We want a benchtop machine that jets small dots of glue on to parts, with a camera so the operator can check them. We'd sell it through our dealers to small electronics and hardware shops, about 300 a year. It's a mid-priced machine, so cost matters, but accuracy comes first. Dealers install and repair it with hex keys. Everything the glue wets must come out for cleaning while the head stays on the machine.

The usual part is a 25 x 6 mm strip with round ends, at least 50 in a load, and the operator has to load the next lot while the machine glues. Other work is up to 90 mm tall and weighs up to 10 kg per load with its holder. Nozzle and camera must both cover a field 150 mm wide and 220 mm long on each load. The head carries 5 kg. I want 500 mm/s over the work, 300 mm/s up and down, 200 dots a second, and dots that repeat within 0.05 mm. Glue comes in standard 55 ml Luer-lock syringes and is kept at up to 55 °C. Shops have air at 0.6 MPa.

Everything, screen and control boxes included, goes on a 1,200 x 800 mm bench with a shelf 700 mm above it. Keep it under 75 kg so two people can lift it. It runs on 230 V and draws 350 W in normal running. The screen is the 15-inch one we already buy, with a VESA 75 back, and motors should have the NEMA 23 face our dealers stock. The emergency stop must cut power to the axes even if one contact has welded. If the mains fails, the head must not drop and glue must not run out. Keep fingers and drips out of the drives.

---

**What the loads ask of each axis**

A loaded table moves 10 kg of work and about 1.5 kg of its own parts. The head carries 5 kg of tools, and its vertical axis adds about 5 kg to what moves sideways. All of this runs at 500 mm/s. The vertical slide lifts about 6 kg at 300 mm/s. A 0.05 mm repeat leaves only hundredths of a millimetre for the frame to give.

**Gluing one load while the next is laid in**

One table would stand idle during loading. A turntable hides the loading time, but still needs a fore-and-aft axis, and at 145 mm radius 0.05 mm is only 0.34 mrad. I choose two tables side by side, 312 mm apart, each with its own 300 mm travel. The head crosses both on a fixed bridge. A bridge that moved over fixed work would have to accelerate beam, columns, Z axis and tools, about 21 kg. The same 80 N then gives 3.8 m/s², against 80 / 11.5 = 7 m/s² for a loaded table.

Each carrier is 4 mm phenolic laminate with 60 routed nests. It drops on to two pins, spaced differently on each table so that carriers cannot be swapped, and magnets hold it down. Heavier work bolts to the table's M4 grid.

**Belts across, a screw up and down**

At 500 mm/s a screw of 10 mm lead turns at 3,000 rpm, where a stepper has little torque left. A 20-tooth pulley of 3 mm pitch moves 60 mm a turn, so 500 rpm is enough. The 1.2 N m motor gives 1.2 / 0.00955 = 125 N at rest, and 80 N is counted on at speed. A full table reaches 500 mm/s in 0.07 s; the head, at 10 kg, gets 8 m/s². The 5,000-line encoder resolves 60 / 20,000 = 0.003 mm. All three belt axes share the motor mount, idler, clamp and 12 mm profile rails. A bearing in the mount's tower holds the far end of the shaft and takes most of the belt's pull off the motor.

A vertical belt would drop further and needs more torque, so Z has a 12 x 10 ball screw at 1,800 rpm. Its motor gives 140 N at speed. The load takes 6 x 9.81 = 59 N, which leaves 81 N to accelerate load, screw and rotor. A ball screw can run back under load, so this motor has a power-off brake.

**A bridge that does not twist**

The nozzle hangs 180 mm in front of the beam's web, so twist matters more than sag. Tools and Z axis bring 49 x (180 + 72) = 12.4 N m. With the head at mid-span, the closed box twists about 0.04 mrad, or 0.007 mm in the nozzle's height. The same section without its back wall would be about fifty times softer, some 0.35 mm. The X motor is longer than the beam's hollow is deep and needs a 112 x 64 mm window in that back wall, which costs some stiffness at the right end; the twist with the head there has to be worked out.

The columns are 28 x 90 mm boxes, thin in the X direction. With 125 N at the beam and rigid roots, they sway about 0.02 mm while the head accelerates.

**Drives under fixed covers**

Each Y drive lies under a fixed cover 110 mm wide. The saddle reaches round it through a slot 5 mm high, so falling drips land on the cover and no finger enters. The price is a saddle web only 3 mm thick. With 10 kg at the table's edge one side carries 122 N, 13.5 mm out from the web's root: 122 x 13.5 / 180 = 9 MPa. Beside the X cover the beam's lips leave just under 6 mm; lips low enough for a plain 8 mm saddle web would leave 10 mm, which a slim finger could enter. For this the X saddle's cheeks stand on necks 2.7 mm thick. While the head accelerates, 40 x (150 + 42) = 7.7 N m load the necks with up to 2.8 N/mm, 3.3 mm to one side. They give 0.001 mm, which makes about 0.003 mm at the nozzle.

**Two hundred dots a second**

A dot every 5 ms leaves no time for an air-driven valve that needs milliseconds each way. A piezo stack opens in about 0.35 ms, but moves only 60 µm, and the striker needs 0.3 mm. A lever of 4 to 36 mm multiplies the stroke by nine, so the striker seats after 33 µm. The stack then still gives 1,800 x (1 - 33.3/60) = about 800 N, or 89 N at the striker. The return spring's 44 N have by then grown to 44 x 3.5 / 3.2 = 48 N.

The housing is 420 stainless, which grows little against the stack. Striker and nozzle are bought in carbide. Air through a restrictor cools the stack. A stainless fluid block joins syringe and nozzle, and a 15 W heater block warms it. Take off syringe and heater block and undo two screws from below, and fluid block, seal, bush, spring and striker come out.

**Stopping, and losing the mains**

The stop button has two closed contacts, one for each channel of a safety relay. Two relay contacts in series feed the motor drivers, so one welded contact does not keep the axes alive. Two more in series feed the brake and the vent valve: hung straight on one of the button's contacts, both would stay live if it welded, and the head could sink and glue could run. The relay also cuts piezo and heater, but through a single contact. The jet valve stands open without voltage, so a vent valve releases the syringe's air at the same moment.

**How it is made at 300 a year**

Long pieces of constant section are extruded in 6063: base sides, front and rear profiles, columns, beam, beds, covers and the valve controller's case. That takes eleven dies, justified because most profiles bring their ledges and screw ports with them. Rail seats are milled afterwards, in one set-up for each bed. Saddles, plates and brackets are milled from 6061. Tray, floor and hoods are laser-cut sheet. The deck is 10 mm plate in two dowelled halves. Rails, motors, screw, belts, camera, supplies and motion controller are bought.

**Cables, assembly and service**

The electrics hang face down on a tray under the deck, so once the machine is tipped up, the floor comes off past the feet and lays their plugs open. Most of the head's cables rise through the left column into the beam, while the valve's climbs outside the column; all then follow a drag chain to the head. From there a free loop takes up the Z stroke.

The base is screwed together first, then the deck, Y axes and tables. Left column, beam and right column follow on dowels, each bolted before the next. Then come Z axis, tools, electrics, rear panel, feet and, once all is wired, the floor. The monitor and valve controller go on last.

**Check against the brief**

- Load of 50 strips: met, 60. On the left table the outermost strips' far edge lies about 1 mm beyond the nozzle's travel; their centres are reached. With those four nests left empty, 56 remain.
- Loading during gluing: met. The front is open, though, and hands can reach moving tables and head. It needs a guard with an interlocked door before each table, which lets hands reach only that table, and only while it is without power and the head is held to the other half; its switching, cost, mass and room on the bench have to be worked out, and so has how it keeps an arm out of the gap by which the head crosses. A table that has been without power must find its home again; whether dots still repeat within 0.05 mm after that is to be tested.
- Field 150 x 220 mm: met, 171 x 244 mm for nozzle and camera together.
- Work 90 mm tall: met, 106 mm under the raised nozzle on the bare table. The top of such work lies 70 mm below the raised lens, which focuses at 65 mm.
- 10 kg, 5 kg, 500 and 300 mm/s: met on drive force; friction to be tested.
- 200 dots a second and 0.05 mm repeat: to be tested.
- 55 ml Luer-lock syringe and 0.6 MPa air: met. Only the fluid block is heated, not the syringe; holding 55 °C there is to be tested. Glue in a bare syringe cools to the room, which misses the brief: it needs a heated sleeve with thermostat and thermal fuse, whose watts have to be worked out and add to the 24 V loads.
- Bench: met without the guard, 1,085 mm wide with the monitor and about 730 mm deep with plugs and cables.
- Shelf at 700 mm: not shown. The top of the cable loop is drawn at about 670 mm at full lift, but the loop hangs free: its height has to be measured, and the loop shortened if it touches.
- Mass under 75 kg: about 63 kg estimated without the guard (base 29, Y axes 10, columns 4, beam 8, Z 4, tools 2, monitor 3, valve controller and pendant 2, cables 1); to be weighed.
- 230 V: met, both supplies take it. 350 W: to be tested. Without the syringe's sleeve, the 24 V loads take 3.8 x 24 = 91 W, which leaves 259 W for the motors and the supplies' own losses, but the two supplies could deliver 457 W in a peak.
- VESA 75 and NEMA 23: met, with holes 75 mm apart in the monitor arm, and 47.14 mm apart round a 38.1 mm pilot at the motors.
- Emergency stop: met. One welded contact, in the button or in the relay, keeps neither the axes nor brake and vent valve alive.
- Mains failure: open. The brake must hold 59 x 0.01 / 6.28 = 0.094 N m, which the motor's maker has to confirm. It grips only once the 24 V has died; how far the head sinks if the 36 V dies first has to be worked out. Whether the open valve lets glue out during venting or drips after it is to be tested; if so, the valve must be changed to shut without voltage.
- Fingers: met, with slots of 5 mm on the Y and Z axes and just under 6 mm on the X axis. Drips: missed in part. One that runs down a Y cover lands on the bed's flat lip and can run in, so the lip must slope outwards. Against spray the Y drives have only their covers.
- Cleaning: met. Syringe, fluid block, nozzle, seal, bush and striker come out. The head stays on.
- Hex-key service: missed in part. The screws have hex sockets, but nozzle holder, Luer adapter, air elbows and splitter, panel sockets, jack posts, glands, hexagon spacers, lock nuts, earth nuts and the buttons' nuts need spanners. Would your dealers carry a few of these as well?
- Cost: not costed. That has to be done before release, with the eleven dies spread over 300 machines a year.

The guard, the syringe's heated sleeve and the Y beds' sloping lips are not in the model that follows, and all three hold up its release; the question of the spanners does not.

design.py (build123d, millimetres) builds the pieces and their assembly, and ends with product, the parts list, where each made piece names the folder of its shop programs. Its other words: bodies: what moves as one, the first standing still; joins: how the copies of a body hold; joints: a tree, each at 0 in the pose drawn; loops: pins that close a linkage; couples: gears, screws, belts and cables; followers: pushed along until they touch; springs: their two ends; cables: drawn only; order: each copy with the way it comes from, and how far; show: about six seconds of the product at work; beside: lies by the product; yearly: how many are made in a year; spec: the ratings, loads, sizes and flows of such a product; drives: what moves each axis; tools: tool points with their payload; unit: two parts of one bought reducer or screw. Part 1 of 4:

FILE: design.py
"""Benchtop jet glue dispenser: a fixed bridge with an X and a Z axis, two Y tables, a camera and a piezo jet valve."""

import math
from collections import Counter, defaultdict, namedtuple
from functools import cache

from build123d import *


LEFT, RIGHT = Vector(-1, 0, 0), Vector(1, 0, 0)
FRONT, REAR = Vector(0, -1, 0), Vector(0, 1, 0)
DOWN, UP = Vector(0, 0, -1), Vector(0, 0, 1)
BOTH = (-1, 1)

# Metric screws
PITCH = {3: 0.5, 4: 0.7, 5: 0.8, 6: 1, 8: 1.25}
CLEARANCE = {3: 3.4, 4: 4.5, 5: 5.5, 6: 6.6, 8: 9}
COUNTERBORE = {3: 6, 4: 8, 5: 10, 6: 11}
CLINCH_HOLE = {3: 4.2, 4: 5.4}
STANDOFF_HOLE = {3: 4.2}
lead_in = 0.3
slot_play, slot_travel = 0.03, 1  # of two dowels, one locates in a hole and the other in a slot that points at it

# Base: x from its middle, y from its nose, z from the bench
base_width, base_depth = 700, 585
flank = base_width / 2
foot_height, foot_d, foot_notch = 20, 40, 43
deck_top, deck_thick = 135, 10
deck_front, deck_rear = 66, 545
deck_under = deck_top - deck_thick
deck_gap = 0.2
side_wall, side_rib, side_rim = 7, 12, 20
side_ledge, side_sole = 48, 32
strip_width, strip_thick = 6, 2.5
shell = 4  # wall of the front and rear profiles
slope, slope_back = 30, 52
nose_top, nose_bottom, nose_radius = deck_top - slope_back * math.tan(math.radians(slope)), 85, 8
apron_y, apron_top = 15, 66
ledge_depth, ledge_thick = 16, 6
floor_thick = 2
floor_top = foot_height + floor_thick
floor_front, floor_rear = 22, 578
front_ports = [(8.5, 93), (55, 124), (37, 30)]
rear_ports = [(576, 125), (563, 30)]
tongue_z, tongue_reach, tongue_root = (55, 90), 34, 16
front_tongue_screws = [(deck_front + 10, 63), (deck_front + 25, 82)]
rear_tongue_screws = [(deck_rear - 10, 63), (deck_rear - 25, 82)]
side_deck_screws = [(flank - 41, y) for y in (110, 305, 500)]
side_deck_dowels, seam_dowels = [(flank - 41, y) for y in (135, 475)], (160, 450)  # they set both Y axes square to the bridge
seam_depth, keyseat_d = 9, 28
end_deck_screws_x, end_deck_screws_y = (40, 230), (deck_front + 9, deck_rear - 9)
side_floor_screws = [(flank - 17, y) for y in (185, 305, 425)]
end_floor_screws_x, end_floor_screws_y = (-90, 90), (28, 572)
feet = [(flank - 23, y) for y in (115, 500)]
deck_plug = (301, 328)

# Controls on the slope and the apron
button_y = 26
start_buttons_x, plain_buttons_x, stop_x = (-130, 119), (176, 288), 231
button_hole, stop_hole = 19.2, 22.3  # 19 mm push buttons, IEC 60947-5-1 22 mm stop
rocker_at, rocker_cut = (234.5, 45.5), (26, 22)
pendant_socket_at = (-240, 46)
dsub_screws, dsub_nose, dsub_body, dsub_cut = 12.5, (16.3, 7.9), (19.3, 10.7), (20, 11.4)  # IEC 60807 D-sub, shell size E

# Rear panel
rear_window, rear_panel_size, rear_panel_z, panel_thick = (300, 72), (330, 96), 76, 1.5
rear_panel_screws = [(x, z) for x in (-158, 0, 158) for z in (-42, 42)]
inlet_x, inlet_cut, inlet_screws = 95, (28, 32), 21
fan_x, fan_size, fan_screws = 20, 60, 25
regulator_x, regulator_screws = -50, 14
panel_glands, splitter_at = {"monitor": (-125, 0), "trigger": (-95, 0), "valve": (-110, -22)}, (-110, 22)

# Electrics. They hang face down on a tray under the deck, so that every plug lies open when the floor is off
tray_size, tray_y, tray_thick, tray_lip, tray_drop = (600, 300), 250, 1.5, 12, 8
tray_back = deck_under - tray_drop
tray_face = tray_back - tray_thick
tray_posts = [(x, y) for x in (8, 290) for y in (110, 390)]
motor_supply_at, motor_supply_screws = (225, 285), [(x, y) for x in (-25, 25) for y in (-75, 75)]
logic_supply_at, logic_supply_screws = (100, 200), [(0, -39), (0, 39)]
drivers_at, driver_screws = [(x, 330) for x in (-90, -40, 30, 80)], [(0, -55), (0, 55)]
controller_at, controller_screws = (-205, 310), [(x, y) for x in (-40, 40) for y in (-75, 75)]
relay_at, relay_screws = (128, 335), [(0, -31), (0, 31)]
earth_studs = {"inlet": (145, 385), "rear panel": (120, 388), "front": (190, 125), "valve": (-130, 385)}
panel_earth_at, front_earth_at = (140, 0), (190, deck_front + 9)
board_at, board_size, board_thick, board_standoff = (-50, 160), (180, 80), 1.6, 12
board_screws = [(x, y) for x in (-84, 0, 84) for y in (-34, 34)]
board_ports = {
    "x home": (-70, 31), "z home": (-56, 31), "y1 home": (-42, 31), "y2 home": (-28, 31),
    "fan": (-14, 31), "brake": (13, 31), "lamp": (25, 31), "vent": (37, 31), "supply": (68, 31),
    "start 1": (-70, -31), "start 2": (-57, -31), "pause": (-44, -31), "reset": (-31, -31), "check": (-18, -31),
    "stop": (15, -31), "relay": (30, -31), "valve": (66, -31), "controller": (77, -2),
}

# Columns and beam
column_width, column_front, column_rear, column_top = 28, 448, 538, 504
column_wall, column_end_wall, cap_thick = 6, 10, 6
column_y = (column_front + column_rear) / 2
column_rows = (45, 100)
column_bolts = [(column_y + y, z) for y in (-23, 23) for z in column_rows]
column_dowels = [(column_y, z) for z in column_rows]
cable_gate, low_gate, high_gate = (42, 28), (487, 72.5), (504.5, 455)
beam_z, beam_web_y, beam_half, beam_wall = 455, 480, 52, 4
beam_top = beam_z + beam_half
beam_back = beam_web_y - column_rear
beam_ports = 41
beam_bolts, beam_dowels = [(s * beam_ports, w) for s in BOTH for w in (-1, -41)], [(s * beam_ports, -21) for s in BOTH]
x_cover_half, x_cover_flat = 41, 28
x_cover_back = beam_web_y - column_front
x_cover_screws = [(s * 373, t * 16.5) for s in BOTH for t in BOTH]
x_window, x_hood, x_hood_screws = ((222, 334), 32), ((217, 339), 35, 31), [(u, v) for u in (235, 321) for v in (-43, 43)]
chain_gate, chain_gate_depth = (-320, -300), 18
piezo_gate = (-343, 491)
x_lip, x_neck = (6, 29), (45, 30)  # the lip's width and top leave a slot under 6 beside the cover, which no finger enters; the saddle steps over the lip

# The three belt axes share one section: u along the travel, v across, w up from the bed's underside
bed_floor, bed_ledge, bed_channel = 6, 11.5, 17
rail_seat, rail_gauge, rail_width, rail_pitch = 10, 29, 12, 25  # MGN12
block_top, block_holes = 23, 10  # MGN12H
saddle_bridge, saddle_top, saddle_channel, cheek_top = 30.5, 36.5, 15, 45
cover_top, cover_thick = 40, 2.5
belt_bottom, belt_width, belt_back, belt_pitch = 8, 15, 1.2, 3  # HTD 3M
pulley_teeth, pulley_d, flange_d = 20, 18.3, 23
belt_lead = pulley_teeth * belt_pitch
motor_square, motor_holes, motor_pilot = 57, 47.14, 38.1  # NEMA 23
motor_screws = [(s * motor_holes / 2, t * motor_holes / 2) for s in BOTH for t in BOTH]
mount_size, mount_thick, mount_screws = (80, 60), 8, [(s * 35, t * 11) for s in BOTH for t in BOTH]
tower_u, tower_mouth, tower_bore, tower_roof = (-10.5, 16), -3, 24, (25, 28.9)
fork_back, fork_root, fork_nose, fork_half, fork_gap, fork_top = -22, -14, 7, 14, (6, 25.1), 30
anchor_u, anchor_top, anchor_screws, jack_screws = (-33, -25), 26, 10, (10, 19)
clamp_half, clamp_inner, clamp_screws, clamp_bolts, flag_screws = 18.5, 1, (5, 26.5), (11, 5), (8, 21.5)
clamp_teeth, groove_depth, clamp_bevel = 12, 1.2, 6.5
sensor_v, sensor_half, sensor_screw, sensor_gate, sensor_drop = -3, 4, 9, 25, 27
clamp_relief, flag_foot = 1, bed_floor + 8.4  # the sensor stands about 1 clear of the belt's teeth, the clamp and the flag
bumper_w, bumper_size = 28, (10, 12)
bumper_sides = {-1: (1,), 1: BOTH}  # one buffer at the home end, and two at the far end, where no sensor brakes the axis
sensor_bush, valve_bush, motor_bush, heater_bush = (9.5, 7.5, 6), (7.5, 5.4, 4), (14, 10, 8), (4.5, 2, 4)  # cable bushes: hole, bore, length

# Y axes and tables
y_spacing, y_middle, y_half, y_width = 156, 300, 224, 110
end_plate_thick, end_plate_screws, y_cover_ports = 6, (42, 6.5), (51.5, 28.5)
y_bed_screws, y_bed_dowels = [(u, v) for u in (-190, 0, 190) for v in (-45, 45)], [(-100, 45), (100, 45)]
y_rail_length, y_blocks = 420, 33
y_saddle, y_cheek, y_cheek_foot = 120, (56, 65), 18
y_lip, y_web = 20, (21, 24)  # the saddle's web runs in a 5 mm slot, which no finger enters
table_size, table_thick, table_grid = (134, 180), 8, 25
table_screws = [(s * 45, t * sum(y_cheek) / 2) for s in BOTH for t in BOTH]
table_dowels = [(0, t * sum(y_cheek) / 2) for t in BOTH]
fixture_size, fixture_thick = (145, 230), 4
left_pins, right_pins = ([(0, s * v) for s in BOTH] for v in (84, 72))  # a fixture seats on its own table only
magnet_size, magnet_pocket, magnets = (6, 2), (6.1, 2.1), [(s * 34, t * 72) for s in BOTH for t in BOTH]
nest_size, nest_depth, nest_slant, nest_pitch, nest_count = (26, 7), 1.5, 25, (34, 12), (4, 15)
fixture_legs, leg_size = [(s * 66, t * 109) for s in BOTH for t in BOTH], (6, 12)
y_range = (-2, 298)

# X carriage
x_pose, x_range = -268, (-10, 525)  # nozzle and camera both reach every nest
x_rail, x_blocks, x_saddle, x_cheek = (-335.5, 314.5), 27, 90, (42.5, 51.5)
x_stops, stop_length = [(u, t * rail_gauge) for s, u in zip(BOTH, (-343.5, 322.5)) for t in bumper_sides[s]], 13
z_bed_screws, z_bed_dowels = [(s * 10, t * sum(x_cheek) / 2) for s in BOTH for t in BOTH], [(0, t * sum(x_cheek) / 2) for t in BOTH]

# Z axis: x and y from the ball screw's axis, z from the underside of the foot plate
z_foot, z_half, z_front, z_back, z_wall = 305, 44, -32, 27, 3
z_screw_y = beam_web_y - cheek_top - z_back
z_plate, z_bed_top, z_top, z_cover_half = 8, 206, 304, 36
z_floor, z_channel, z_ledge, z_seat = 21, 17, -5, -4
z_gauge, z_rail, z_rail_width, z_rail_pitch = 25.5, (17, 197), 9, 20  # MGN9
z_block_top, z_blocks, z_block_holes = -14, (14.5, 55.5), (7.5, 5)  # MGN9C
z_ports = [(s * 36, y) for s in BOTH for y in (6, 18)]
z_lead, nut_d, nut_screws = 10, 24, [(s * 8, t * 13.9) for s in BOTH for t in BOTH]  # 12 x 10 ball screw
support_z, support_height, support_half, support_screws = 156, 17, 13.5, 9
cap_screws, bearing_cap_thick = [(s * 10.5, t * 10.5) for s in BOTH for t in BOTH], 3
bearing_nip = 0.3  # the thrust bearings stand proud of their block, so that the cap clamps them
carriage_z, carriage_height, carriage_front, carriage_boss = 87, 70, -28, 30
fin_x, ear_x, ear_y, ear_drop = (36.5, 40.5), 53, (-41, -33), 10
z_bumper_at = (z_gauge, -21)  # one buffer above and two below
z_flag_screws, z_flag_thick, z_sensor_at = (41, 53), 2, (-2, 175)
z_range = (-65, 35)
hood_thick, hood_rear, hood_step, hood_sill = 2, 128, 33.5, 233
hood_low_screws, hood_top_screws, tie_bar_at = (-18, 26), (-18, 110), (49, 257)
z_cover_screws = 13
hood_gate = (-14, 36)
vent_at, vent_slant, vent_size, vent_screws = (6, 254), 30, (32, 16, 11), (-7, 7)

# Tools, from the same origin
tool_plate_half, tool_plate_z, tool_plate_thick, bracket_thick = 54, (11, 197), 8, 10
tool_plate_step = (-8, 162)  # its right half is lower, so that the syringe's tube passes over it at full lift
tool_face = ear_y[0] - tool_plate_thick
bracket_face = tool_face - bracket_thick
tool_plate_sunk = 4.1
tool_plate_screws = [(s * 47, z) for s in BOTH for z in (82, 116, 151)]
tool_plate_dowels = [(s * 47, 99) for s in BOTH]
camera_x, camera_z, camera_size = -15.5, 122, (42, 86)
camera_screws = [(s * 10, z) for s in BOTH for z in (28, 58)]
camera_bracket_screws = [(1.5, z) for z in (62, 82, 102)]
camera_key, camera_key_pitch = (-14, 82), 32  # two dowels guide the bracket while it is focused
lens_d, lens_length, lamp_d, lamp_height = 26, 114, 45, 16
valve_x, valve_z = 32, -39
valve_bracket_screws, valve_bracket_dowels = [(14, 40), (14, 100)], [(14, 20), (14, 85)]

# Jet valve: x and y from the nozzle's axis, z from the underside of the fluid block
valve_half, valve_y, valve_body_z, lid_thick = 11, (-10, 49), (40, 150), 4
valve_room, duct_floor, duct_wall, duct_top = ((-6, 42), (49, 140)), (69, 72), (20, 23), 128
valve_screws, valve_dowels = (69, 134), (85, 118)
lid_screws, lid_gates = [(8, 44.5), (44, 44.5), (-5, 145), (44, 145)], [(4, 100), (12, 100)]
fluid_half, fluid_y, fluid_height, fluid_screws, fluid_sunk = 6, (-37.5, 31), 20, (10, 26), 5.5
insulator_front, insulator_thick = 6, 5
feed_z, syringe_y, clip_z = 12, -29, 80
warmer_thick, warmer_y, warmer_z, warmer_screws = 7, (-20, 22), (1, 19), [(-14, 5), (18, 5)]
heater_z, heater_size, probe_z, probe_size = 14.7, (4, 30), 9.7, (3, 24)
pivot_at, pivot_d, piezo_y, lever_under, lever_top = (36, 63), 5, 32, 60, 68
striker_d, striker_lift = 1.97, 0.3
piezo_stroke = striker_lift * (pivot_at[0] - piezo_y) / pivot_at[0]
valve_socket_y, heater_socket_y, air_ports = 17, 3, ((15, 78), (12, 56))
syringe_d, syringe_z = 25.5, (35, 192)  # 55 ml barrel

# Drag chain: 10 x 40 inside, seven joints in its bend
link_pitch, link_height, link_half = 24, 15, 24
bend_joints, lower_links, upper_links = 7, 13, 13
link_turn = 180 / bend_joints
chain_y, chain_start = 512, (-266, beam_top + 8)
chain_rise = link_pitch / math.tan(math.radians(link_turn / 2))
chain_anchor_screws, chain_eye_screws = [(-14, -1), (-24, -1)], (-13, -21)

# Monitor
monitor_at, monitor_size, monitor_depth, vesa = (-551, 470, 429), (312, 286), 50, 75  # VESA 75
screen_size, screen_rise = (282, 243), 9.5
wall_plate_z, wall_plate_width, wall_plate_thick, arm_thick, arm_root = (249, 391), 40, 8, 12, (280, 346)
arm_y = monitor_at[1] + arm_thick / 2
wall_plate_screws = [(arm_y + s * 12, z) for s in BOTH for z in (260, 380)]
arm_screws, hook_screw = (290, 313, 336), 264

# Valve controller: x from its middle, y from its face
box_at, box_turn = (-477, 60, 0), -3
face_size, face_thick, case_size, case_length, case_wall = (155, 111), 4, (150, 104), 180, 2.5
case_z = 55
case_ports = [(s * 67, case_z + t * 33.5) for s in BOTH for t in BOTH]
display_z, display_cut, lamp_z = 57, (58, 46), 16
card_z, box_glands, box_earth_at = 32, {"trigger": (-30, 70), "valve": (0, 70), "head": (30, 70)}, (15, 92)
pendant_at, pendant_turn = (-468, 159, case_z + case_size[1] / 2), -6

BeltAxis = namedtuple("BeltAxis", "name place group carries idler motor home saddle")
y1_axis, y2_axis = (
    BeltAxis(name, Plane((x, y_middle, deck_top), x_dir=REAR, z_dir=UP).location, "machine", body, -186, 184, -150, -148)
    for name, x, body in (("y1", -y_spacing, "left table"), ("y2", y_spacing, "right table"))
)
x_axis = BeltAxis("x", Plane((0, beam_web_y, beam_z), x_dir=RIGHT, z_dir=FRONT).location, "beam", "x carriage", -312, 292, x_pose + x_range[0], x_pose)
head_place = Pos(x_pose, z_screw_y, z_foot)
valve_place = head_place * Pos(valve_x, bracket_face - valve_y[1], valve_z)
camera_place = head_place * Pos(camera_x, bracket_face - camera_size[0] / 2, camera_z)
box_place = Pos(box_at) * Rot(0, 0, box_turn)
pendant_place = Pos(pendant_at) * Rot(0, 0, pendant_turn)
panel_place = Plane((0, base_depth, rear_panel_z), x_dir=RIGHT, z_dir=FRONT).location


# Sketches and features


def at_x(x):
    """The plane across X; a sketch on it has y to the right and z up."""
    return Plane.YZ.offset(x)


def at_y(y):
    """The plane across Y; a sketch on it has x to the right and z up."""
    return Plane.XZ.offset(-y)


def at_z(z):
    return Plane.XY.offset(z)


def facing(point, way):
    return Plane(tuple(point), z_dir=way).location


def outline(*corners):
    """A face through corners (x, y) or (x, y, radius)."""
    points, runs = [Vector(c[0], c[1]) for c in corners], []
    for k, corner in enumerate(corners):
        here = points[k]
        back, on = (points[k - 1] - here).normalized(), (points[(k + 1) % len(points)] - here).normalized()
        radius, half = (corner[2] if len(corner) > 2 else 0), math.radians(back.get_angle(on)) / 2
        leg = radius / math.tan(half)
        runs.append((here + back * leg, here + (back + on).normalized() * (radius / math.sin(half) - radius), here + on * leg) if radius else (here,))
    edges = []
    for run, after in zip(runs, runs[1:] + runs[:1]):
        if len(run) == 3:
            edges.append(Edge.make_three_point_arc(*run))
        if (after[0] - run[-1]).length > 1e-6:
            edges.append(Edge.make_line(run[-1], after[0]))
    face = Face(Wire(edges))
    return face if face.normal_at().Z > 0 else -face


def symmetric(*right):
    """An outline from the corners of its right half."""
    return outline(*right, *((-c[0], *c[1:]) for c in reversed(right)))


def rect(x, y, radius=0):
    return outline((x[0], y[0], radius), (x[1], y[0], radius), (x[1], y[1], radius), (x[0], y[1], radius))


def span(half, middle=0):
    return middle - half, middle + half


def centred(size, radius=0, at=(0, 0)):
    return rect(span(size[0] / 2, at[0]), span(size[1] / 2, at[1]), radius)


def disc(d, at=(0, 0)):
    return Pos(at[0], at[1]) * Face(Wire.make_circle(d / 2))


def hexagon(across):
    r = across / math.sqrt(3)
    return outline(*((r * math.cos(k * math.pi / 3), r * math.sin(k * math.pi / 3)) for k in range(6)))


def ported(section, core, boss, ports):
    """A section with screw ports: (centre, the angle toward the wall, the distance into it); each is open on its far side."""
    for centre, angle, reach in ports:
        place = Pos(*centre) * Rot(0, 0, angle)
        section += place * outline((reach, -boss / 2), (reach, boss / 2), (-boss / 2, boss / 2, boss / 2), (-boss / 2, -boss / 2, boss / 2))
    for centre, angle, reach in ports:
        place = Pos(*centre) * Rot(0, 0, angle)
        section -= place * (disc(core) + rect((-boss / 2 - 0.5, 0), span(core / 4)))
    return section.face()


def folded(thick, radius, *line):
    """The section of sheet that is bent along the line and lies on its left."""
    points = [Vector(*p) for p in line]
    lefts = [UP.cross((b - a).normalized()) for a, b in zip(points, points[1:])]
    near, far = [line[0]], [tuple(points[0] + lefts[0] * thick)[:2]]
    for point, before, after in zip(points[1:], lefts, lefts[1:]):
        turns_left, mitre = before.cross(after).Z > 0, point + (before + after) * (thick / (1 + before.dot(after)))
        near.append((point.X, point.Y, radius + thick * turns_left))
        far.append((mitre.X, mitre.Y, radius + thick * (not turns_left)))
    return outline(*near, line[-1], tuple(points[-1] + lefts[-1] * thick)[:2], *reversed(far))


def profile(*corners):
    """A half section (radius, z) to be revolved about Z."""
    return Plane.XZ * outline(*corners)


def block(x, y, z, radius=0, mode=Mode.ADD):
    extrude(at_z(z[0]) * rect(x, y, radius), z[1] - z[0], UP, mode=mode)


def rod(d, start, way, length, mode=Mode.ADD):
    extrude(facing(start, way) * disc(d), length, way, mode=mode)


def drill(points, into, *wall):
    """Holes at the points, whose wall runs through (diameter, depth)."""
    tool = Solid.revolve(profile((0, 0), *((d / 2, -depth) for d, depth in wall), (0, -wall[-1][1])), 360, Axis.Z)
    with Locations(*(facing(point, -into) for point in points)):
        add(tool, mode=Mode.SUBTRACT)


def holes(d, points, into, depth):
    drill(points, into, (d, 0), (d, depth))


def cleared(size, points, into, depth):
    holes(CLEARANCE[size], points, into, depth)


def counterbored(size, points, into, depth, sunk):
    drill(points, into, (COUNTERBORE[size], 0), (COUNTERBORE[size], sunk), (CLEARANCE[size], sunk), (CLEARANCE[size], depth))


def countersunk(size, points, into, depth):
    head = 2.24 * size  # ISO 10642
    drill(points, into, (head, 0), (CLEARANCE[size], (head - CLEARANCE[size]) / 2), (CLEARANCE[size], depth))


def tapped_through(size, points, into, depth):
    holes(size, points, into, depth)


def tapped(size, points, into, grip):
    """Blind threads for screws that go in by grip."""
    spare, core = 1.5 * PITCH[size] + 0.05, round(size - PITCH[size], 1)
    drill(points, into, (size, 0), (size, grip + spare), (core, grip + spare), (core, grip + 2 * spare))


def reamed(d, points, into, depth, blind=False):
    pilot = [(d - 0.2, depth), (d - 0.2, depth + 0.7)] if blind else []
    drill(points, into, (d + 2 * lead_in, 0), (d, lead_in), (d, depth), *pilot)


Slot = namedtuple("Slot", "centre into along width depth travel chamfer")


def dowel_slot(d, point, other, into, depth):
    """It is close across, and free toward the other dowel of the pair."""
    return Slot(tuple(point), tuple(into), tuple((Vector(other) - Vector(point)).normalized()), d + slot_play, depth, slot_travel, lead_in)


def slotted(*slots):
    for slot in slots:
        mouth = Plane(slot.centre, x_dir=slot.along, z_dir=slot.into)
        for width, depth, taper in ((slot.width, slot.depth, 0), (slot.width + 2 * slot.chamfer, slot.chamfer, 45)):
            extrude(mouth * centred((width + slot.travel, width), width / 2), depth, slot.into, taper=taper, mode=Mode.SUBTRACT)


def on_x(x, points):
    return [(x, y, z) for y, z in points]


def on_y(y, points):
    return [(x, y, z) for x, z in points]


def on_z(z, points):
    return [(x, y, z) for x, y in points]


def shifted(points, by):
    return [(x + by[0], y + by[1]) for x, y in points]


def paired(points):
    """The points and their mirror images in x."""
    return [(s * p[0], *p[1:]) for s in BOTH for p in points]


def grid(pitch, count):
    return [((i - (count[0] - 1) / 2) * pitch[0], (j - (count[1] - 1) / 2) * pitch[1]) for i in range(count[0]) for j in range(count[1])]


def rail_holes(ends, pitch):
    count = int((ends[1] - ends[0] - 10) // pitch) + 1
    return [sum(ends) / 2 + (k - (count - 1) / 2) * pitch for k in range(count)]


# Base. Sides, cheeks and columns have x = 0 on the base's flank


def side_section():
    rib_corners = [c for z in reversed(column_rows) for c in ((-side_wall, z + 7), (-side_rib, z + 7, 1), (-side_rib, z - 7, 1), (-side_wall, z - 7))]
    groove = (-side_wall, -side_wall - strip_width)
    return outline(
        (0, foot_height), (0, deck_top, 1), (groove[0], deck_top), (groove[0], deck_top - strip_thick), (groove[1], deck_top - strip_thick), (groove[1], deck_top),
        (-side_rim, deck_top), (-side_rim, deck_under), (-side_ledge, deck_under), (-side_ledge, deck_under - side_wall, 1), (-2 * side_wall, deck_under - side_wall, 1),
        (-2 * side_wall, deck_top - side_wall, 1), (-side_wall, deck_top - side_wall, 1), *rib_corners,
        (-side_wall, floor_top + 8, 1), (-side_sole, floor_top + 8, 1), (-side_sole, floor_top), (-side_wall, floor_top), (-side_wall, foot_height),
    )


@cache
def make_right_side():
    with BuildPart() as side:
        extrude(at_y(deck_front) * side_section(), deck_rear - deck_front, REAR)
        countersunk(5, on_x(0, front_tongue_screws + rear_tongue_screws), LEFT, side_wall)
        tapped_through(6, on_x(0, column_bolts), LEFT, side_rib)
        reamed(5, on_x(0, column_dowels), LEFT, side_rib)
        cleared(4, on_z(deck_under - side_wall, shifted(side_deck_screws, (-flank, 0))), UP, side_wall)
        reamed(5, on_z(deck_under, shifted(side_deck_dowels, (-flank, 0))), DOWN, side_wall)
        tapped_through(4, on_z(floor_top, shifted(side_floor_screws, (-flank, 0))), UP, 8)
        tapped_through(8, on_z(floor_top, shifted(feet, (-flank, 0))), UP, 8)
    return side.part


def make_left_side():
    with BuildPart() as side:
        mirror(make_right_side(), Plane.YZ)
        extrude(at_x(0) * centred(cable_gate, 6, low_gate), side_wall, RIGHT, mode=Mode.SUBTRACT)
    return side.part


def make_trim_strip():
    with BuildPart() as strip:
        extrude(at_y(0) * rect(span(strip_width / 2 - 0.1), (0, strip_thick)), deck_rear - deck_front, REAR)
    return strip.part


nose_corners = [(apron_y, foot_height), (apron_y, apron_top, 6), (0, nose_bottom, 4), (0, nose_top, nose_radius), (slope_back, deck_top, 4), (deck_front, deck_top)]
tail_corners = [(base_depth, foot_height), (base_depth, deck_top, 3), (deck_rear, deck_top)]
slope_way = Vector(0, -math.sin(math.radians(slope)), math.cos(math.radians(slope)))


def on_slope(xs):
    return [(x, button_y, deck_top - (slope_back - button_y) * math.tan(math.radians(slope))) for x in xs]


def front_section():
    ledge, sole, lean = deck_under - ledge_thick, floor_top + 6, shell * math.tan(math.radians(slope / 2))
    section = outline(
        *nose_corners, (deck_front, deck_under), (deck_front + ledge_depth, deck_under), (deck_front + ledge_depth, ledge), (deck_front - 6, ledge), (deck_front - 6, deck_top - shell),
        (slope_back + lean, deck_top - shell), (shell, nose_top - shell * math.tan(math.radians(45 - slope / 2)), 4), (shell, nose_bottom + 1.4), (apron_y + shell, apron_top + 1.4, 10),
        (apron_y + shell, sole, 1), (42, sole), (42, floor_top), (floor_front, floor_top), (floor_front, foot_height),
    )
    return ported(section, 4.2, 10, zip(front_ports, (180, 0, -90), (5.5, 6, 6)))


def rear_section():
    ledge, sole = deck_under - ledge_thick, floor_top + 6
    section = outline(
        *tail_corners, (deck_rear, deck_under), (deck_rear - ledge_depth, deck_under), (deck_rear - ledge_depth, ledge), (deck_rear + 6, ledge), (deck_rear + 6, deck_top - shell),
        (base_depth - shell, deck_top - shell), (base_depth - shell, sole, 1), (558, sole), (558, floor_top), (floor_rear, floor_top), (floor_rear, foot_height),
    )
    return ported(section, 4.2, 10, zip(rear_ports, (0, -90), (6, 6)))


cross_half = flank - side_wall
port_grip = 13


def cross_member(section, ports, ledge, row):
    """The front or the rear profile, with its ledge notched for the sides."""
    extrude(at_x(-cross_half) * section, 2 * cross_half, RIGHT)
    for s in BOTH:
        block(sorted((s * (flank - side_ledge - 5), s * (flank + 10))), ledge, (deck_under - ledge_thick, deck_under), 4, Mode.SUBTRACT)
        tapped(5, on_x(s * cross_half, ports), LEFT * s, port_grip)
    cleared(4, paired([(x, end_deck_screws_y[row], deck_under - ledge_thick) for x in end_deck_screws_x]), UP, ledge_thick)
    tapped_through(4, [(x, end_floor_screws_y[row], floor_top) for x in end_floor_screws_x], UP, 6)


def make_front_profile():
    with BuildPart() as front:
        cross_member(front_section(), front_ports, (deck_front, deck_front + 2 * ledge_depth), 0)
        holes(button_hole, on_slope(start_buttons_x + plain_buttons_x), -slope_way, shell + 0.5)
        holes(stop_hole, on_slope([stop_x]), -slope_way, shell + 0.5)
        extrude(at_y(apron_y) * centred(rocker_cut, 2, rocker_at), shell, REAR, mode=Mode.SUBTRACT)
        extrude(at_y(apron_y) * centred(dsub_cut, 2, pendant_socket_at), shell, REAR, mode=Mode.SUBTRACT)
        tapped_through(3, on_y(apron_y, shifted([(s * dsub_screws, 0) for s in BOTH], pendant_socket_at)), REAR, shell)
        tapped_through(4, on_z(deck_under, [front_earth_at]), DOWN, ledge_thick)  # for the earth lug
    return front.part


def make_rear_profile():
    with BuildPart() as rear:
        cross_member(rear_section(), rear_ports, (deck_rear - 2 * ledge_depth, deck_rear), 1)
        extrude(at_y(base_depth) * centred(rear_window, 7, (0, rear_panel_z)), shell, FRONT, mode=Mode.SUBTRACT)
        tapped_through(3, on_y(base_depth, shifted(rear_panel_screws, (0, rear_panel_z))), FRONT, shell)
    return rear.part


def cheek(corners, seam, tongue, ports, screws):
    """A corner cheek: it closes a profile's end, and its tongue lies inside the side."""
    with BuildPart() as part:
        extrude(at_x(0) * outline(*corners, (seam, foot_height)), side_wall, LEFT)
        extrude(at_x(-side_wall) * rect(tongue, tongue_z, 3), side_wall, LEFT)
        countersunk(5, on_x(0, ports), LEFT, side_wall)
        tapped_through(5, on_x(-side_wall, screws), LEFT, side_wall)
    return part.part


def mirrored(right):
    with BuildPart() as left:
        mirror(right, Plane.YZ)
    return left.part


@cache
def make_right_front_cheek():
    return cheek(nose_corners, deck_front, (deck_front - tongue_root, deck_front + tongue_reach), front_ports, front_tongue_screws)


def make_left_front_cheek():
    return mirrored(make_right_front_cheek())


@cache
def make_right_rear_cheek():
    return cheek(tail_corners, deck_rear, (deck_rear - tongue_reach, deck_rear + tongue_root), rear_ports, rear_tongue_screws)


def make_left_rear_cheek():
    return mirrored(make_right_rear_cheek())


deck_screws = side_deck_screws + [(x, y) for x in end_deck_screws_x for y in end_deck_screws_y]
floor_screws = paired(side_floor_screws) + [(x, y) for x in end_floor_screws_x for y in end_floor_screws_y]


def under_deck(hand, points):
    return [(hand * (x - y_spacing), y - y_middle, -deck_thick) for x, y in points]


def on_deck(points):
    return [(-v, u, 0) for u, v in points]


left_deck_slots, right_deck_slots = ([dowel_slot(5, *on_deck(y_bed_dowels), DOWN, 6), dowel_slot(5, *under_deck(hand, side_deck_dowels), UP, 6)] for hand in BOTH)


def deck_half(hand, slots, seam_holes):
    """One half of the deck, with its origin under the middle of its Y axis."""
    middle = (-hand * y_spacing, -y_middle)
    edges = sorted(hand * x + middle[0] for x in (deck_gap, flank - side_rim - deck_gap))
    block(edges, (deck_front + deck_gap - y_middle, deck_rear - deck_gap - y_middle), (-deck_thick, 0))
    block(span(mount_size[1] / 2 + 2), span(mount_size[0] / 2 + 2, y1_axis.motor), (-deck_thick, 0), 6, Mode.SUBTRACT)
    holes(sensor_bush[0], on_deck([(y1_axis.home + sensor_gate, sensor_v)]), DOWN, deck_thick)
    tapped(4, on_deck(y_bed_screws), DOWN, 6)
    reamed(5, on_deck(y_bed_dowels[1:]), DOWN, 6, blind=True)
    tapped(4, under_deck(hand, deck_screws + tray_posts), UP, 6)
    reamed(5, under_deck(hand, side_deck_dowels[1:]), UP, 6, blind=True)
    slotted(*slots)
    reamed(5, [(hand * deck_gap + middle[0], y - y_middle, -deck_thick / 2) for y in seam_holes], RIGHT * hand, seam_depth, blind=True)


def make_left_deck():
    with BuildPart() as deck:
        deck_half(-1, left_deck_slots, seam_dowels)
    return deck.part


keyseat_width = 5 + slot_play
keyseat_at = (deck_gap - y_spacing + seam_depth - keyseat_d / 2, seam_dowels[0] - y_middle, -(deck_thick + keyseat_width) / 2)


def make_right_deck():
    """The seam's front dowel lies in a keyseat, which keeps the halves flush and leaves the rear dowel to place them."""
    with BuildPart() as deck:
        deck_half(1, right_deck_slots, seam_dowels[1:])
        rod(keyseat_d, keyseat_at, UP, keyseat_width, Mode.SUBTRACT)
        holes(8.5, on_z(0, shifted([deck_plug], (-y_spacing, -y_middle))), DOWN, deck_thick)
    return deck.part


def make_floor():
    """The service cover: it carries nothing, and comes off past the feet."""
    with BuildPart() as floor:
        with BuildSketch():
            add(rect(span(cross_half - 0.5), (floor_front + 0.5, floor_rear - 0.5), 3))
            with Locations((0, 70)), GridLocations(12, 0, 31, 1):
                SlotOverall(40, 5, rotation=90, mode=Mode.SUBTRACT)
            with Locations(*paired(shifted(feet, (foot_notch / 2, 0)))):
                SlotCenterToCenter(foot_notch, foot_notch, mode=Mode.SUBTRACT)
        extrude(amount=floor_thick)
        cleared(4, on_z(0, floor_screws), UP, floor_thick)
    return floor.part


tray_nuts = [p for at in drivers_at for p in shifted(driver_screws, at)] + shifted(controller_screws, controller_at) + shifted(relay_screws, relay_at)
tray_gates = [(s * y_spacing - sensor_v, y_middle + y1_axis.home + sensor_drop) for s in BOTH]


def make_tray():
    front, rear = span(tray_size[1] / 2, tray_y)
    with BuildPart() as tray:
        extrude(at_x(-tray_size[0] / 2) * folded(tray_thick, tray_thick, (rear, -tray_lip), (rear, 0), (front, 0), (front, -tray_lip)), tray_size[0], RIGHT)
        cleared(4, on_z(0, paired(tray_posts) + shifted(motor_supply_screws, motor_supply_at)), DOWN, tray_thick)
        cleared(3, on_z(0, shifted(logic_supply_screws, logic_supply_at)), DOWN, tray_thick)
        holes(CLINCH_HOLE[4], on_z(0, tray_nuts), DOWN, tray_thick)
        holes(STANDOFF_HOLE[3], on_z(0, shifted(board_screws, board_at)), DOWN, tray_thick)
        holes(4, on_z(0, earth_studs.values()), DOWN, tray_thick)
        holes(sensor_bush[0], on_z(0, tray_gates), DOWN, tray_thick)
    return tray.part


inlet_holes = [(inlet_x + s * inlet_screws, 0) for s in BOTH]
fan_holes = [(fan_x + s * fan_screws, t * fan_screws) for s in BOTH for t in BOTH]
regulator_holes = [(regulator_x + s * regulator_screws, 15) for s in BOTH]


def make_rear_panel():
    with BuildPart() as panel:
        with BuildSketch():
            RectangleRounded(*rear_panel_size, 3)
            with Locations((inlet_x, 0)):
                RectangleRounded(*inlet_cut, 2, mode=Mode.SUBTRACT)
            for row, length in zip(range(-3, 4), (26, 42, 50, 54, 50, 42, 26)):
                with Locations((fan_x, 7 * row)):
                    SlotOverall(length, 4.5, mode=Mode.SUBTRACT)
        extrude(amount=-panel_thick)
        cleared(3, on_z(0, rear_panel_screws), DOWN, panel_thick)
        cleared(4, on_z(0, fan_holes + regulator_holes), DOWN, panel_thick)
        holes(CLINCH_HOLE[3], on_z(0, inlet_holes), DOWN, panel_thick)
        holes(4, on_z(0, [panel_earth_at]), DOWN, panel_thick)
        holes(12.3, on_z(0, [*panel_glands.values(), splitter_at]), DOWN, panel_thick)
    return panel.part


def make_interface_board():
    with BuildPart() as board:
        with BuildSketch():
            RectangleRounded(*board_size, 3)
        extrude(amount=board_thick)
        holes(3.2, on_z(0, board_screws), UP, board_thick)
    return board.part


# Bridge


def beam_end(points):
    """Points (v, w) of the beam's section as (y, z) on a column."""
    return [(beam_web_y - w, beam_z + v) for v, w in points]


cap_holes = [(column_width / 2, column_front + column_end_wall / 2), (column_width / 2, column_rear - column_end_wall / 2)]


def column_section():
    return rect((0, column_width), (column_front, column_rear), 1.5) - rect((column_wall, column_width - column_wall), (column_front + column_end_wall, column_rear - column_end_wall), 2)


column_pairs = column_dowels, beam_end(beam_dowels)
left_column_slots, right_column_slots = ([dowel_slot(5, *on_x(0, pair), into, column_wall + lead_in) for pair in column_pairs] for into in (LEFT, RIGHT))
jack_ports = 4.5, 5.5


@cache
def make_right_column():
    bolts, dowels = column_bolts + beam_end(beam_bolts), column_dowels + beam_end(beam_dowels)
    with BuildPart() as column:
        extrude(at_z(foot_height) * column_section(), column_top - foot_height, UP)
        holes(COUNTERBORE[6], on_x(column_width, bolts + dowels), LEFT, column_wall)
        cleared(6, on_x(0, bolts), RIGHT, column_wall)
        reamed(5, on_x(0, [upper for lower, upper in column_pairs]), RIGHT, column_wall)
        slotted(*right_column_slots)
        tapped(4, on_z(column_top, cap_holes), DOWN, 10)
        tapped(3, [(u - flank, column_front, beam_z + v) for u, v in x_cover_screws if u > 0], REAR, 6)
    return column.part


def make_left_column():
    with BuildPart() as column:
        mirror(make_right_column(), Plane.YZ)
        for gate in (low_gate, high_gate):
            extrude(at_x(0) * centred(cable_gate, 6, gate), column_wall, LEFT, mode=Mode.SUBTRACT)
        tapped_through(4, on_x(-column_width, wall_plate_screws), RIGHT, column_wall)
        for d, face, into in zip(jack_ports, (0, -column_width), (LEFT, RIGHT)):
            holes(d, on_x(face, beam_end((0, w) for w in jack_screws)), into, column_wall + 2)  # a key reaches the X belt's jack screws
    return column.part


def make_column_cap():
    with BuildPart() as cap:
        with BuildSketch():
            RectangleRounded(column_width, column_rear - column_front, 1.5)
        extrude(amount=cap_thick)
        countersunk(4, on_z(cap_thick, shifted(cap_holes, (-column_width / 2, -column_y))), DOWN, cap_thick)
    return cap.part


def guide_face(half, lip, top):
    """The right half of a belt axis's section, from its outer edge to the floor of the belt channel."""
    return [(half, top, 1), (half - lip, top), (half - lip, bed_ledge), (bed_channel, bed_ledge), (bed_channel, bed_floor)]


def rail_screws(ends):
    return [(u, s * rail_gauge) for u in rail_holes(ends, rail_pitch)[::2] for s in BOTH]


def belt_bed(axis, half, rail):
    """Rail seats with their shoulders, and the places of idler, motor and home sensor."""
    for s in BOTH:
        block(span(half), sorted((s * (rail_gauge - rail_width / 2), s * (rail_gauge + rail_width / 2 + 1))), (rail_seat, bed_ledge), mode=Mode.SUBTRACT)
    tapped_through(3, on_z(rail_seat, rail_screws(rail)), DOWN, rail_seat)
    block((axis.idler + anchor_u[1], axis.idler + fork_nose + 4), span(fork_half + 0.1), (0, bed_floor), 3, Mode.SUBTRACT)
    tapped_through(3, on_z(bed_floor, [(axis.idler + sum(anchor_u) / 2, s * anchor_screws) for s in BOTH] + [(axis.home + sensor_screw, sensor_v)]), DOWN, bed_floor)
    holes(sensor_bush[0], on_z(bed_floor, [(axis.home + sensor_gate, sensor_v)]), DOWN, bed_floor)
    block((axis.motor - tower_bore / 2 - 1.5, axis.motor + tower_u[1] + 1.5), span(fork_half + 1.5), (0, bed_floor), 6, Mode.SUBTRACT)
    tapped_through(4, on_z(bed_floor, shifted(mount_screws, (axis.motor, 0))), DOWN, bed_floor)


def beam_section():
    box = symmetric((beam_half, beam_back, 2), *guide_face(beam_half, *x_lip)) - rect(span(beam_half - beam_wall), (beam_back + beam_wall, 0), 2)
    toward = lambda points: [(p, 0 if p[0] > 0 else 180, 8) for p in points]
    return ported(ported(box, 5, 12, toward(beam_bolts)), 4.6, 12, toward(beam_dowels))


def make_beam():
    back_to = lambda y: beam_web_y - y
    with BuildPart() as beam:
        extrude(at_x(-flank) * beam_section(), base_width, RIGHT)
        belt_bed(x_axis, flank, x_rail)
        tapped_through(3, on_z(rail_seat, x_stops), DOWN, rail_seat)
        for u, w in clamp_holes:  # through two notches in the upper lip a key reaches the belt clamp's screws
            block(span(2.5, x_axis.saddle + u), (beam_half - x_lip[0] - 1, beam_half + 1), (w - 2.5, x_lip[1] + 1), mode=Mode.SUBTRACT)
        block(x_window[0], span(x_window[1]), (beam_back, beam_back + beam_wall), 6, Mode.SUBTRACT)
        tapped_through(3, on_z(beam_back, x_hood_screws), UP, beam_wall)
        extrude(at_y(beam_half) * rect(chain_gate, span(link_half - 5, back_to(chain_y)), 4), chain_gate_depth, FRONT, mode=Mode.SUBTRACT)
        tapped_through(3, [(chain_start[0] + x, beam_half, back_to(chain_y + y)) for x, y in chain_anchor_screws], FRONT, beam_wall)
        holes(valve_bush[0], [(piezo_gate[0], -beam_half, back_to(piezo_gate[1]))], REAR, beam_wall)
        for s in BOTH:
            tapped(6, on_x(s * flank, beam_bolts), LEFT * s, 10)
            reamed(5, on_x(s * flank, beam_dowels), LEFT * s, 11)
    return beam.part


def x_cover_inside():
    return [(x_cover_half - cover_thick, x_cover_back), (x_cover_half - cover_thick, 33.5, 1), (x_cover_flat - 0.5, cover_top - cover_thick, 8)]


def x_cover_section():
    return symmetric((x_cover_flat, cover_top, 10), (x_cover_half, 35.3, 2), (x_cover_half, x_cover_back)) - symmetric(*x_cover_inside())


def make_x_cover():
    with BuildPart() as cover:
        extrude(at_x(-flank - column_width) * x_cover_section(), base_width + 2 * column_width, RIGHT)
        cleared(3, on_z(cover_top, x_cover_screws), DOWN, cover_thick)
    return cover.part


def make_cover_seat():
    with BuildPart() as seat:
        block(span(7), span(x_cover_flat - 3), (x_cover_back, cover_top - cover_thick), 1)
        cleared(3, [(2, v, x_cover_back) for u, v in x_cover_screws if u > 0], UP, cover_top)
    return seat.part


def make_motor_hood():
    (start, end), half, height = x_hood
    t, wing = 1, half + 14
    with BuildPart() as hood:
        extrude(at_x(start + 2.5 * t) * folded(t, t, (-wing, 0), (-half + t, 0), (-half + t, height - t), (half - t, height - t), (half - t, 0), (wing, 0)), end - start - 5 * t, RIGHT)
        extrude(at_y(-half + 2.5 * t) * folded(t, t, (start + t, 0.5), (start + t, height - t), (end - t, height - t), (end - t, 0.5)), 2 * half - 5 * t, REAR)
        cleared(3, on_z(0, x_hood_screws), UP, t)
    return hood.part


def make_stop_block():
    with BuildPart() as stop:
        block(span(stop_length / 2), span(rail_width / 2), (0, 22), 1)
        counterbored(3, [(0, 0, 22)], DOWN, 22, 7)
    return stop.part


# Pieces that the belt axes share


pulley_seat = 15.99  # 16 N7, for the outer ring of the F688 bearing


def make_motor_mount():
    """Its tower stands round the pulley and holds a bearing on the shaft's end, which takes most of the belt's pull off the motor."""
    roof, top = (mount_thick + w for w in tower_roof)
    with BuildPart() as mount:
        with BuildSketch():
            RectangleRounded(*mount_size, 5)
        extrude(amount=-mount_thick)
        block(tower_u, span(fork_half), (0, tower_roof[1]), 5)
        extrude(at_y(-fork_half) * rect((2 * tower_u[0], tower_mouth), (0, tower_roof[0])), 2 * fork_half, REAR, mode=Mode.SUBTRACT)
        drill(
            [(0, 0, -mount_thick)], UP, (motor_pilot + 2 * lead_in, 0), (motor_pilot, lead_in), (motor_pilot, 2), (tower_bore, 2), (tower_bore, roof),
            (pulley_seat, roof), (pulley_seat, top - lead_in), (pulley_seat + 2 * lead_in, top),
        )
        tapped_through(4, on_z(0, motor_screws), DOWN, mount_thick)
        cleared(4, on_z(0, mount_screws), DOWN, mount_thick)
    return mount.part


def make_idler_fork():
    with BuildPart() as fork:
        extrude(outline((fork_back, -fork_half), (fork_nose, -fork_half, 5), (fork_nose, fork_half, 5), (fork_back, fork_half)), fork_top, UP)
        extrude(at_y(-fork_half) * rect((fork_root, 2 * fork_nose), fork_gap), 2 * fork_half, REAR, mode=Mode.SUBTRACT)
        reamed(5, [(0, 0, fork_top)], DOWN, fork_top)
        tapped_through(4, [(fork_back, 0, w) for w in jack_screws], RIGHT, fork_root - fork_back)
    return fork.part


def make_jack_anchor():
    with BuildPart() as anchor:
        block(anchor_u, span(fork_half), (bed_floor, anchor_top))
        cleared(3, [(sum(anchor_u) / 2, s * anchor_screws, anchor_top) for s in BOTH], DOWN, anchor_top)
        cleared(4, [(anchor_u[0], 0, w) for w in jack_screws], RIGHT, anchor_u[1] - anchor_u[0])
    return anchor.part


press_seat = 12.99  # 13 N7, for the outer rings of the 695 and 686 bearings
roller_length, roller_seat, roller_bore = 18, (press_seat, 5), 11


def belt_grooves(low, high):
    with BuildSketch(at_z(low)) as grooves, PolarLocations(pulley_d / 2 - 0.25, pulley_teeth):
        Circle(0.95)
    extrude(grooves.sketch, high - low, mode=Mode.SUBTRACT)


def make_idler_roller():
    """It is toothed like the pulley, so that both runs of the belt lie parallel to the rails."""
    seat, flange, tread = roller_seat[0] / 2, flange_d / 2, pulley_d / 2
    lower = [(roller_bore / 2, roller_seat[1]), (seat, roller_seat[1]), (seat, lead_in), (seat + lead_in, 0), (flange, 0), (flange, 1), (tread, 1)]
    with BuildPart() as roller:
        revolve(profile(*lower, *((r, roller_length - z) for r, z in reversed(lower))), Axis.Z)
        belt_grooves(1, roller_length - 1)
    return roller.part


def sleeve(outer, bore, length):
    with BuildPart() as part:
        revolve(profile((bore / 2, 0), (outer / 2, 0), (outer / 2, length), (bore / 2, length)), Axis.Z)
    return part.part


idler_spacer_size, idler_collar_size = (7, 5.1, roller_length - 2 * roller_seat[1]), (7, 5.1, 1.5)


def make_idler_spacer():
    return sleeve(*idler_spacer_size)


def make_idler_collar():
    return sleeve(*idler_collar_size)


belt_inner, belt_outer = pulley_d / 2, pulley_d / 2 + belt_back
clamp_bottom = belt_bottom - 0.5
clamp_holes = [(s * clamp_screws[0], clamp_screws[1]) for s in BOTH]
flag_holes = [(s * flag_screws[0], flag_screws[1] - 1) for s in BOTH]
clamp_hangers = [(s * clamp_bolts[0], clamp_bolts[1]) for s in BOTH]


def make_belt_clamp():
    """It hangs under the saddle, inside the belt's loop; its grooves take six teeth of each belt end, its bevels clear the pulleys' flanges, and its step the home sensor."""
    plan = symmetric((clamp_half - clamp_bevel, clamp_inner), (clamp_half, clamp_inner + clamp_bevel), (clamp_half, belt_inner))
    with BuildPart() as clamp:
        extrude(at_z(clamp_bottom) * plan, saddle_bridge - clamp_bottom, UP)
        block(span(clamp_half), (clamp_inner, clamp_inner + clamp_relief), (clamp_bottom, flag_foot), mode=Mode.SUBTRACT)
        for u, v in grid((belt_pitch, 0), (clamp_teeth, 1)):
            extrude(at_y(belt_inner) * rect(span(1, u), (0, belt_bottom + belt_width + 1), 1), groove_depth, FRONT, mode=Mode.SUBTRACT)
        tapped_through(3, on_y(clamp_inner, clamp_holes), REAR, belt_inner - clamp_inner)
        tapped(3, on_y(clamp_inner, flag_holes), REAR, 4)
        tapped(3, on_z(saddle_bridge, clamp_hangers), DOWN, 6)
    return clamp.part


def make_clamp_plate():
    """Its heel bears on the clamp, so that the two screws lever it on to the belt's back."""
    top, back, half = saddle_bridge - 0.3, belt_outer + 4, clamp_half
    with BuildPart() as plate:
        extrude(at_x(-half) * outline((belt_outer, clamp_bottom), (back, clamp_bottom), (back, top), (belt_inner, top), (belt_inner, top - 1.5), (belt_outer, top - 1.5)), 2 * half, RIGHT)
        countersunk(3, on_y(back, clamp_holes), FRONT, 4)
    return plate.part


def make_home_flag():
    half = clamp_half - clamp_bevel
    with BuildPart() as flag:
        extrude(at_x(-half) * folded(1, 1, (sensor_v - sensor_half, flag_foot), (clamp_inner, flag_foot), (clamp_inner, 25)), 2 * half, RIGHT)
        cleared(3, on_y(clamp_inner, flag_holes), FRONT, 1)
    return flag.part


def block_screws(blocks):
    return [(s * blocks + i * block_holes, t * rail_gauge + j * block_holes) for s in BOTH for t in BOTH for i in BOTH for j in BOTH]


block_seat, z_block_seat = block_top + 5, z_block_top - 5.5  # the screws stop 0.5 short of the floor of the blocks' threads


def bumper_seats(length, end):
    return [(end * length / 2, t * rail_gauge, bumper_w) for t in bumper_sides[end]]


def saddle(length, cheek, groove, blocks, *underside):
    """A saddle, whose cheeks reach round the cover. groove: the (v, w) of the inner corner of the way for the cover's skirt."""
    half = [
        (saddle_channel, saddle_bridge), (saddle_channel, block_top), *underside,
        (cheek[1], cheek_top), (cheek[0], cheek_top), (cheek[0], groove[1]), groove, (groove[0], saddle_top),
    ]
    extrude(at_x(-length / 2) * symmetric(*half), length, RIGHT)
    counterbored(3, on_z(saddle_top, block_screws(blocks)), DOWN, saddle_top - block_top, saddle_top - block_seat)
    countersunk(3, on_z(saddle_top, clamp_hangers), DOWN, saddle_top - saddle_bridge)
    for s in BOTH:
        tapped(3, bumper_seats(length, s), LEFT * s, 6)


y_saddle_slot, x_saddle_slot = (dowel_slot(4, *on_z(cheek_top, pair), DOWN, 6) for pair in (table_dowels, z_bed_dowels))


def make_y_saddle():
    with BuildPart() as part:
        saddle(y_saddle, y_cheek, (47, y_web[1]), y_blocks, (43, block_top), (43, y_web[0]), (y_cheek[0], y_web[0]), (y_cheek[0], y_cheek_foot), (y_cheek[1], y_cheek_foot))
        tapped(4, on_z(cheek_top, table_screws), DOWN, 8)
        reamed(4, on_z(cheek_top, table_dowels[1:]), DOWN, 6, blind=True)
        slotted(y_saddle_slot)
    return part.part

def make_x_saddle():
    with BuildPart() as part:
        saddle(x_saddle, x_cheek, (27, 31), x_blocks, (x_neck[0], block_top), x_neck, (x_cheek[1], x_neck[1]))
        tapped(4, on_z(cheek_top, z_bed_screws), DOWN, 8)
        reamed(4, on_z(cheek_top, z_bed_dowels[1:]), DOWN, 6, blind=True)
        slotted(x_saddle_slot)
    return part.part


# Y axes and tables


def y_bed_section():
    return symmetric((y_width / 2, 0), *guide_face(y_width / 2, 4, y_lip))


end_plate_holes = [(s * end_plate_screws[0], end_plate_screws[1]) for s in BOTH]
y_cover_holes = [(s * y_cover_ports[0], y_cover_ports[1]) for s in BOTH]


def make_y_bed():
    with BuildPart() as bed:
        extrude(at_x(-y_half) * y_bed_section(), 2 * y_half, RIGHT)
        belt_bed(y1_axis, y_half, span(y_rail_length / 2))
        counterbored(4, on_z(bed_ledge, y_bed_screws), DOWN, bed_ledge, 5.5)
        reamed(5, on_z(bed_ledge, y_bed_dowels), DOWN, bed_ledge)
        for s in BOTH:
            tapped(4, on_x(s * y_half, end_plate_holes), LEFT * s, 8)
    return bed.part


def y_cover_section():
    half, hem = y_width / 2, y_cover_ports[1] - 3.5
    skirted = symmetric((half, cover_top, 1.5), (half, hem), (half - cover_thick, hem), (half - cover_thick, cover_top - cover_thick, 1))
    return ported(skirted, 2.5, 7, [(p, 0 if p[0] > 0 else 180, 3) for p in y_cover_holes])


def make_y_cover():
    with BuildPart() as cover:
        extrude(at_x(-y_half) * y_cover_section(), 2 * y_half, RIGHT)
        for s in BOTH:
            tapped(3, on_x(s * y_half, y_cover_holes), LEFT * s, 8)
    return cover.part


def make_end_plate():
    half = y_width / 2
    with BuildPart() as plate:
        extrude(at_x(0) * symmetric((half, 0), (half, cover_top, 1.5)), end_plate_thick, RIGHT)
        countersunk(4, on_x(end_plate_thick, end_plate_holes), LEFT, end_plate_thick)
        cleared(3, on_x(0, y_cover_holes), RIGHT, end_plate_thick)
    return plate.part


def make_table():
    with BuildPart() as table:
        with BuildSketch():
            RectangleRounded(*table_size, 2)
        extrude(amount=table_thick)
        countersunk(4, on_z(table_thick, table_screws), DOWN, table_thick)
        reamed(4, on_z(0, table_dowels), UP, table_thick)
        reamed(6, on_z(table_thick, left_pins + right_pins), DOWN, table_thick)
        holes(magnet_pocket[0], on_z(table_thick, magnets), DOWN, magnet_pocket[1])
        tapped_through(4, on_z(table_thick, grid((table_grid, table_grid), (5, 5))), DOWN, table_thick)
    return table.part


def fixture(hand, pins):
    """A carrier with slanted nests for the parts, each with a hole to push its part out. One pin has a hole and the other a slot, as laminate swells; four magnets hold it still."""
    nests = grid(nest_pitch, nest_count)
    with BuildPart() as part:
        with BuildSketch():
            RectangleRounded(*fixture_size, 2)
        extrude(amount=fixture_thick)
        with BuildSketch(at_z(fixture_thick)), Locations(*nests):
            SlotOverall(*nest_size, rotation=hand * nest_slant)
        extrude(amount=-nest_depth, mode=Mode.SUBTRACT)
        holes(4.5, on_z(0, nests), UP, fixture_thick)
        holes(6.1, on_z(0, pins[:1]), UP, fixture_thick)
        with BuildSketch(), Locations(pins[1]):
            SlotOverall(8, 6.1, rotation=90)
        extrude(amount=fixture_thick, mode=Mode.SUBTRACT)
        cleared(3, on_z(0, fixture_legs), UP, fixture_thick)
        holes(magnet_pocket[0], on_z(0, magnets), UP, magnet_pocket[1])
    return part.part


def make_left_fixture():
    return fixture(-1, left_pins)


def make_right_fixture():
    return fixture(1, right_pins)


# Z axis

z_inner = z_half - hood_thick
cover_back = z_front + cover_thick
motor_deck = z_bed_top + z_plate
support_top = support_z + support_height
saddle_level = (0, beam_z - z_foot)
z_rail_screws = [(s * z_gauge, z) for s in BOTH for z in rail_holes(z_rail, z_rail_pitch)[::2]]
support_holes = [(s * support_screws, support_z + support_height / 2) for s in BOTH]
z_block_screws = [(s * z_gauge + i * z_block_holes[0], z + j * z_block_holes[1]) for s in BOTH for z in z_blocks for i in BOTH for j in BOTH]


def z_bed_section():
    section = symmetric((z_half, z_back, 1), (z_half, z_front), (z_half - z_wall, z_front), (z_half - z_wall, z_ledge), (z_channel, z_ledge), (z_channel, z_floor))
    for s in BOTH:
        section -= rect(sorted((s * (z_channel + 4), s * (z_half - 4))), (z_seat + 5.5, z_back - 4.5), 0.5)
    return ported(section, 3.3, 8, [(p, 0 if p[0] > 0 else 180, 5) for p in z_ports])


def make_z_bed():
    with BuildPart() as bed:
        extrude(at_z(z_plate) * z_bed_section(), z_bed_top - z_plate, UP)
        for s in BOTH:
            block(sorted((s * (z_gauge - z_rail_width / 2), s * (z_gauge + z_rail_width / 2 + 1))), (z_ledge, z_seat), (z_plate, z_bed_top), mode=Mode.SUBTRACT)
        tapped_through(3, on_y(z_seat, z_rail_screws), REAR, 5.5)
        countersunk(4, on_y(z_floor, shifted(z_bed_screws, saddle_level)), REAR, z_back - z_floor)
        reamed(4, on_y(z_back, shifted(z_bed_dowels, saddle_level)), FRONT, z_back - z_floor)
        countersunk(4, on_y(z_back, support_holes), FRONT, z_back - z_floor)
        tapped(3, [(-z_half, z_sensor_at[0], z_sensor_at[1] + sensor_screw)], RIGHT, 4.6)
        tapped(4, on_z(z_bed_top, z_ports), DOWN, 8)
        tapped(4, on_z(z_plate, z_ports), UP, 8)
    return bed.part


def make_foot_plate():
    with BuildPart() as plate:
        block(span(z_half), (cover_back, z_back), (0, z_plate), 1)
        drill([(0, 0, z_plate)], DOWN, (press_seat + 2 * lead_in, 0), (press_seat, lead_in), (press_seat, 5), (10.5, 5), (10.5, z_plate))  # seat for a 686 bearing
        countersunk(4, on_z(0, z_ports), UP, z_plate)
        tapped(3, [(s * z_cover_screws, cover_back, z_plate / 2) for s in BOTH], REAR, 5.5)
    return plate.part


def make_bearing_block():
    """Holds the pair of angular-contact bearings that take the ball screw's thrust."""
    top, seat = support_height - bearing_nip, 14 - bearing_nip
    with BuildPart() as support:
        block(span(support_half + 1), (-support_half, z_floor), (0, top))
        drill([(0, 0, top)], DOWN, (22 + 2 * lead_in, 0), (22, lead_in), (22, seat), (18.5, seat), (18.5, top))
        tapped(3, on_z(top, cap_screws), DOWN, 5)
        tapped(4, on_y(z_floor, shifted(support_holes, (0, -support_z))), FRONT, 6)
    return support.part


def make_bearing_cap():
    with BuildPart() as cap:
        with BuildSketch():
            RectangleRounded(2 * support_half, 2 * support_half, 3)
            Circle(18.5 / 2, mode=Mode.SUBTRACT)
        extrude(amount=bearing_cap_thick)
        cleared(3, on_z(0, cap_screws), UP, bearing_cap_thick)
    return cap.part


screw_spacer_size = (11.5, 8.1, 2.5)


def make_screw_spacer():
    return sleeve(*screw_spacer_size)
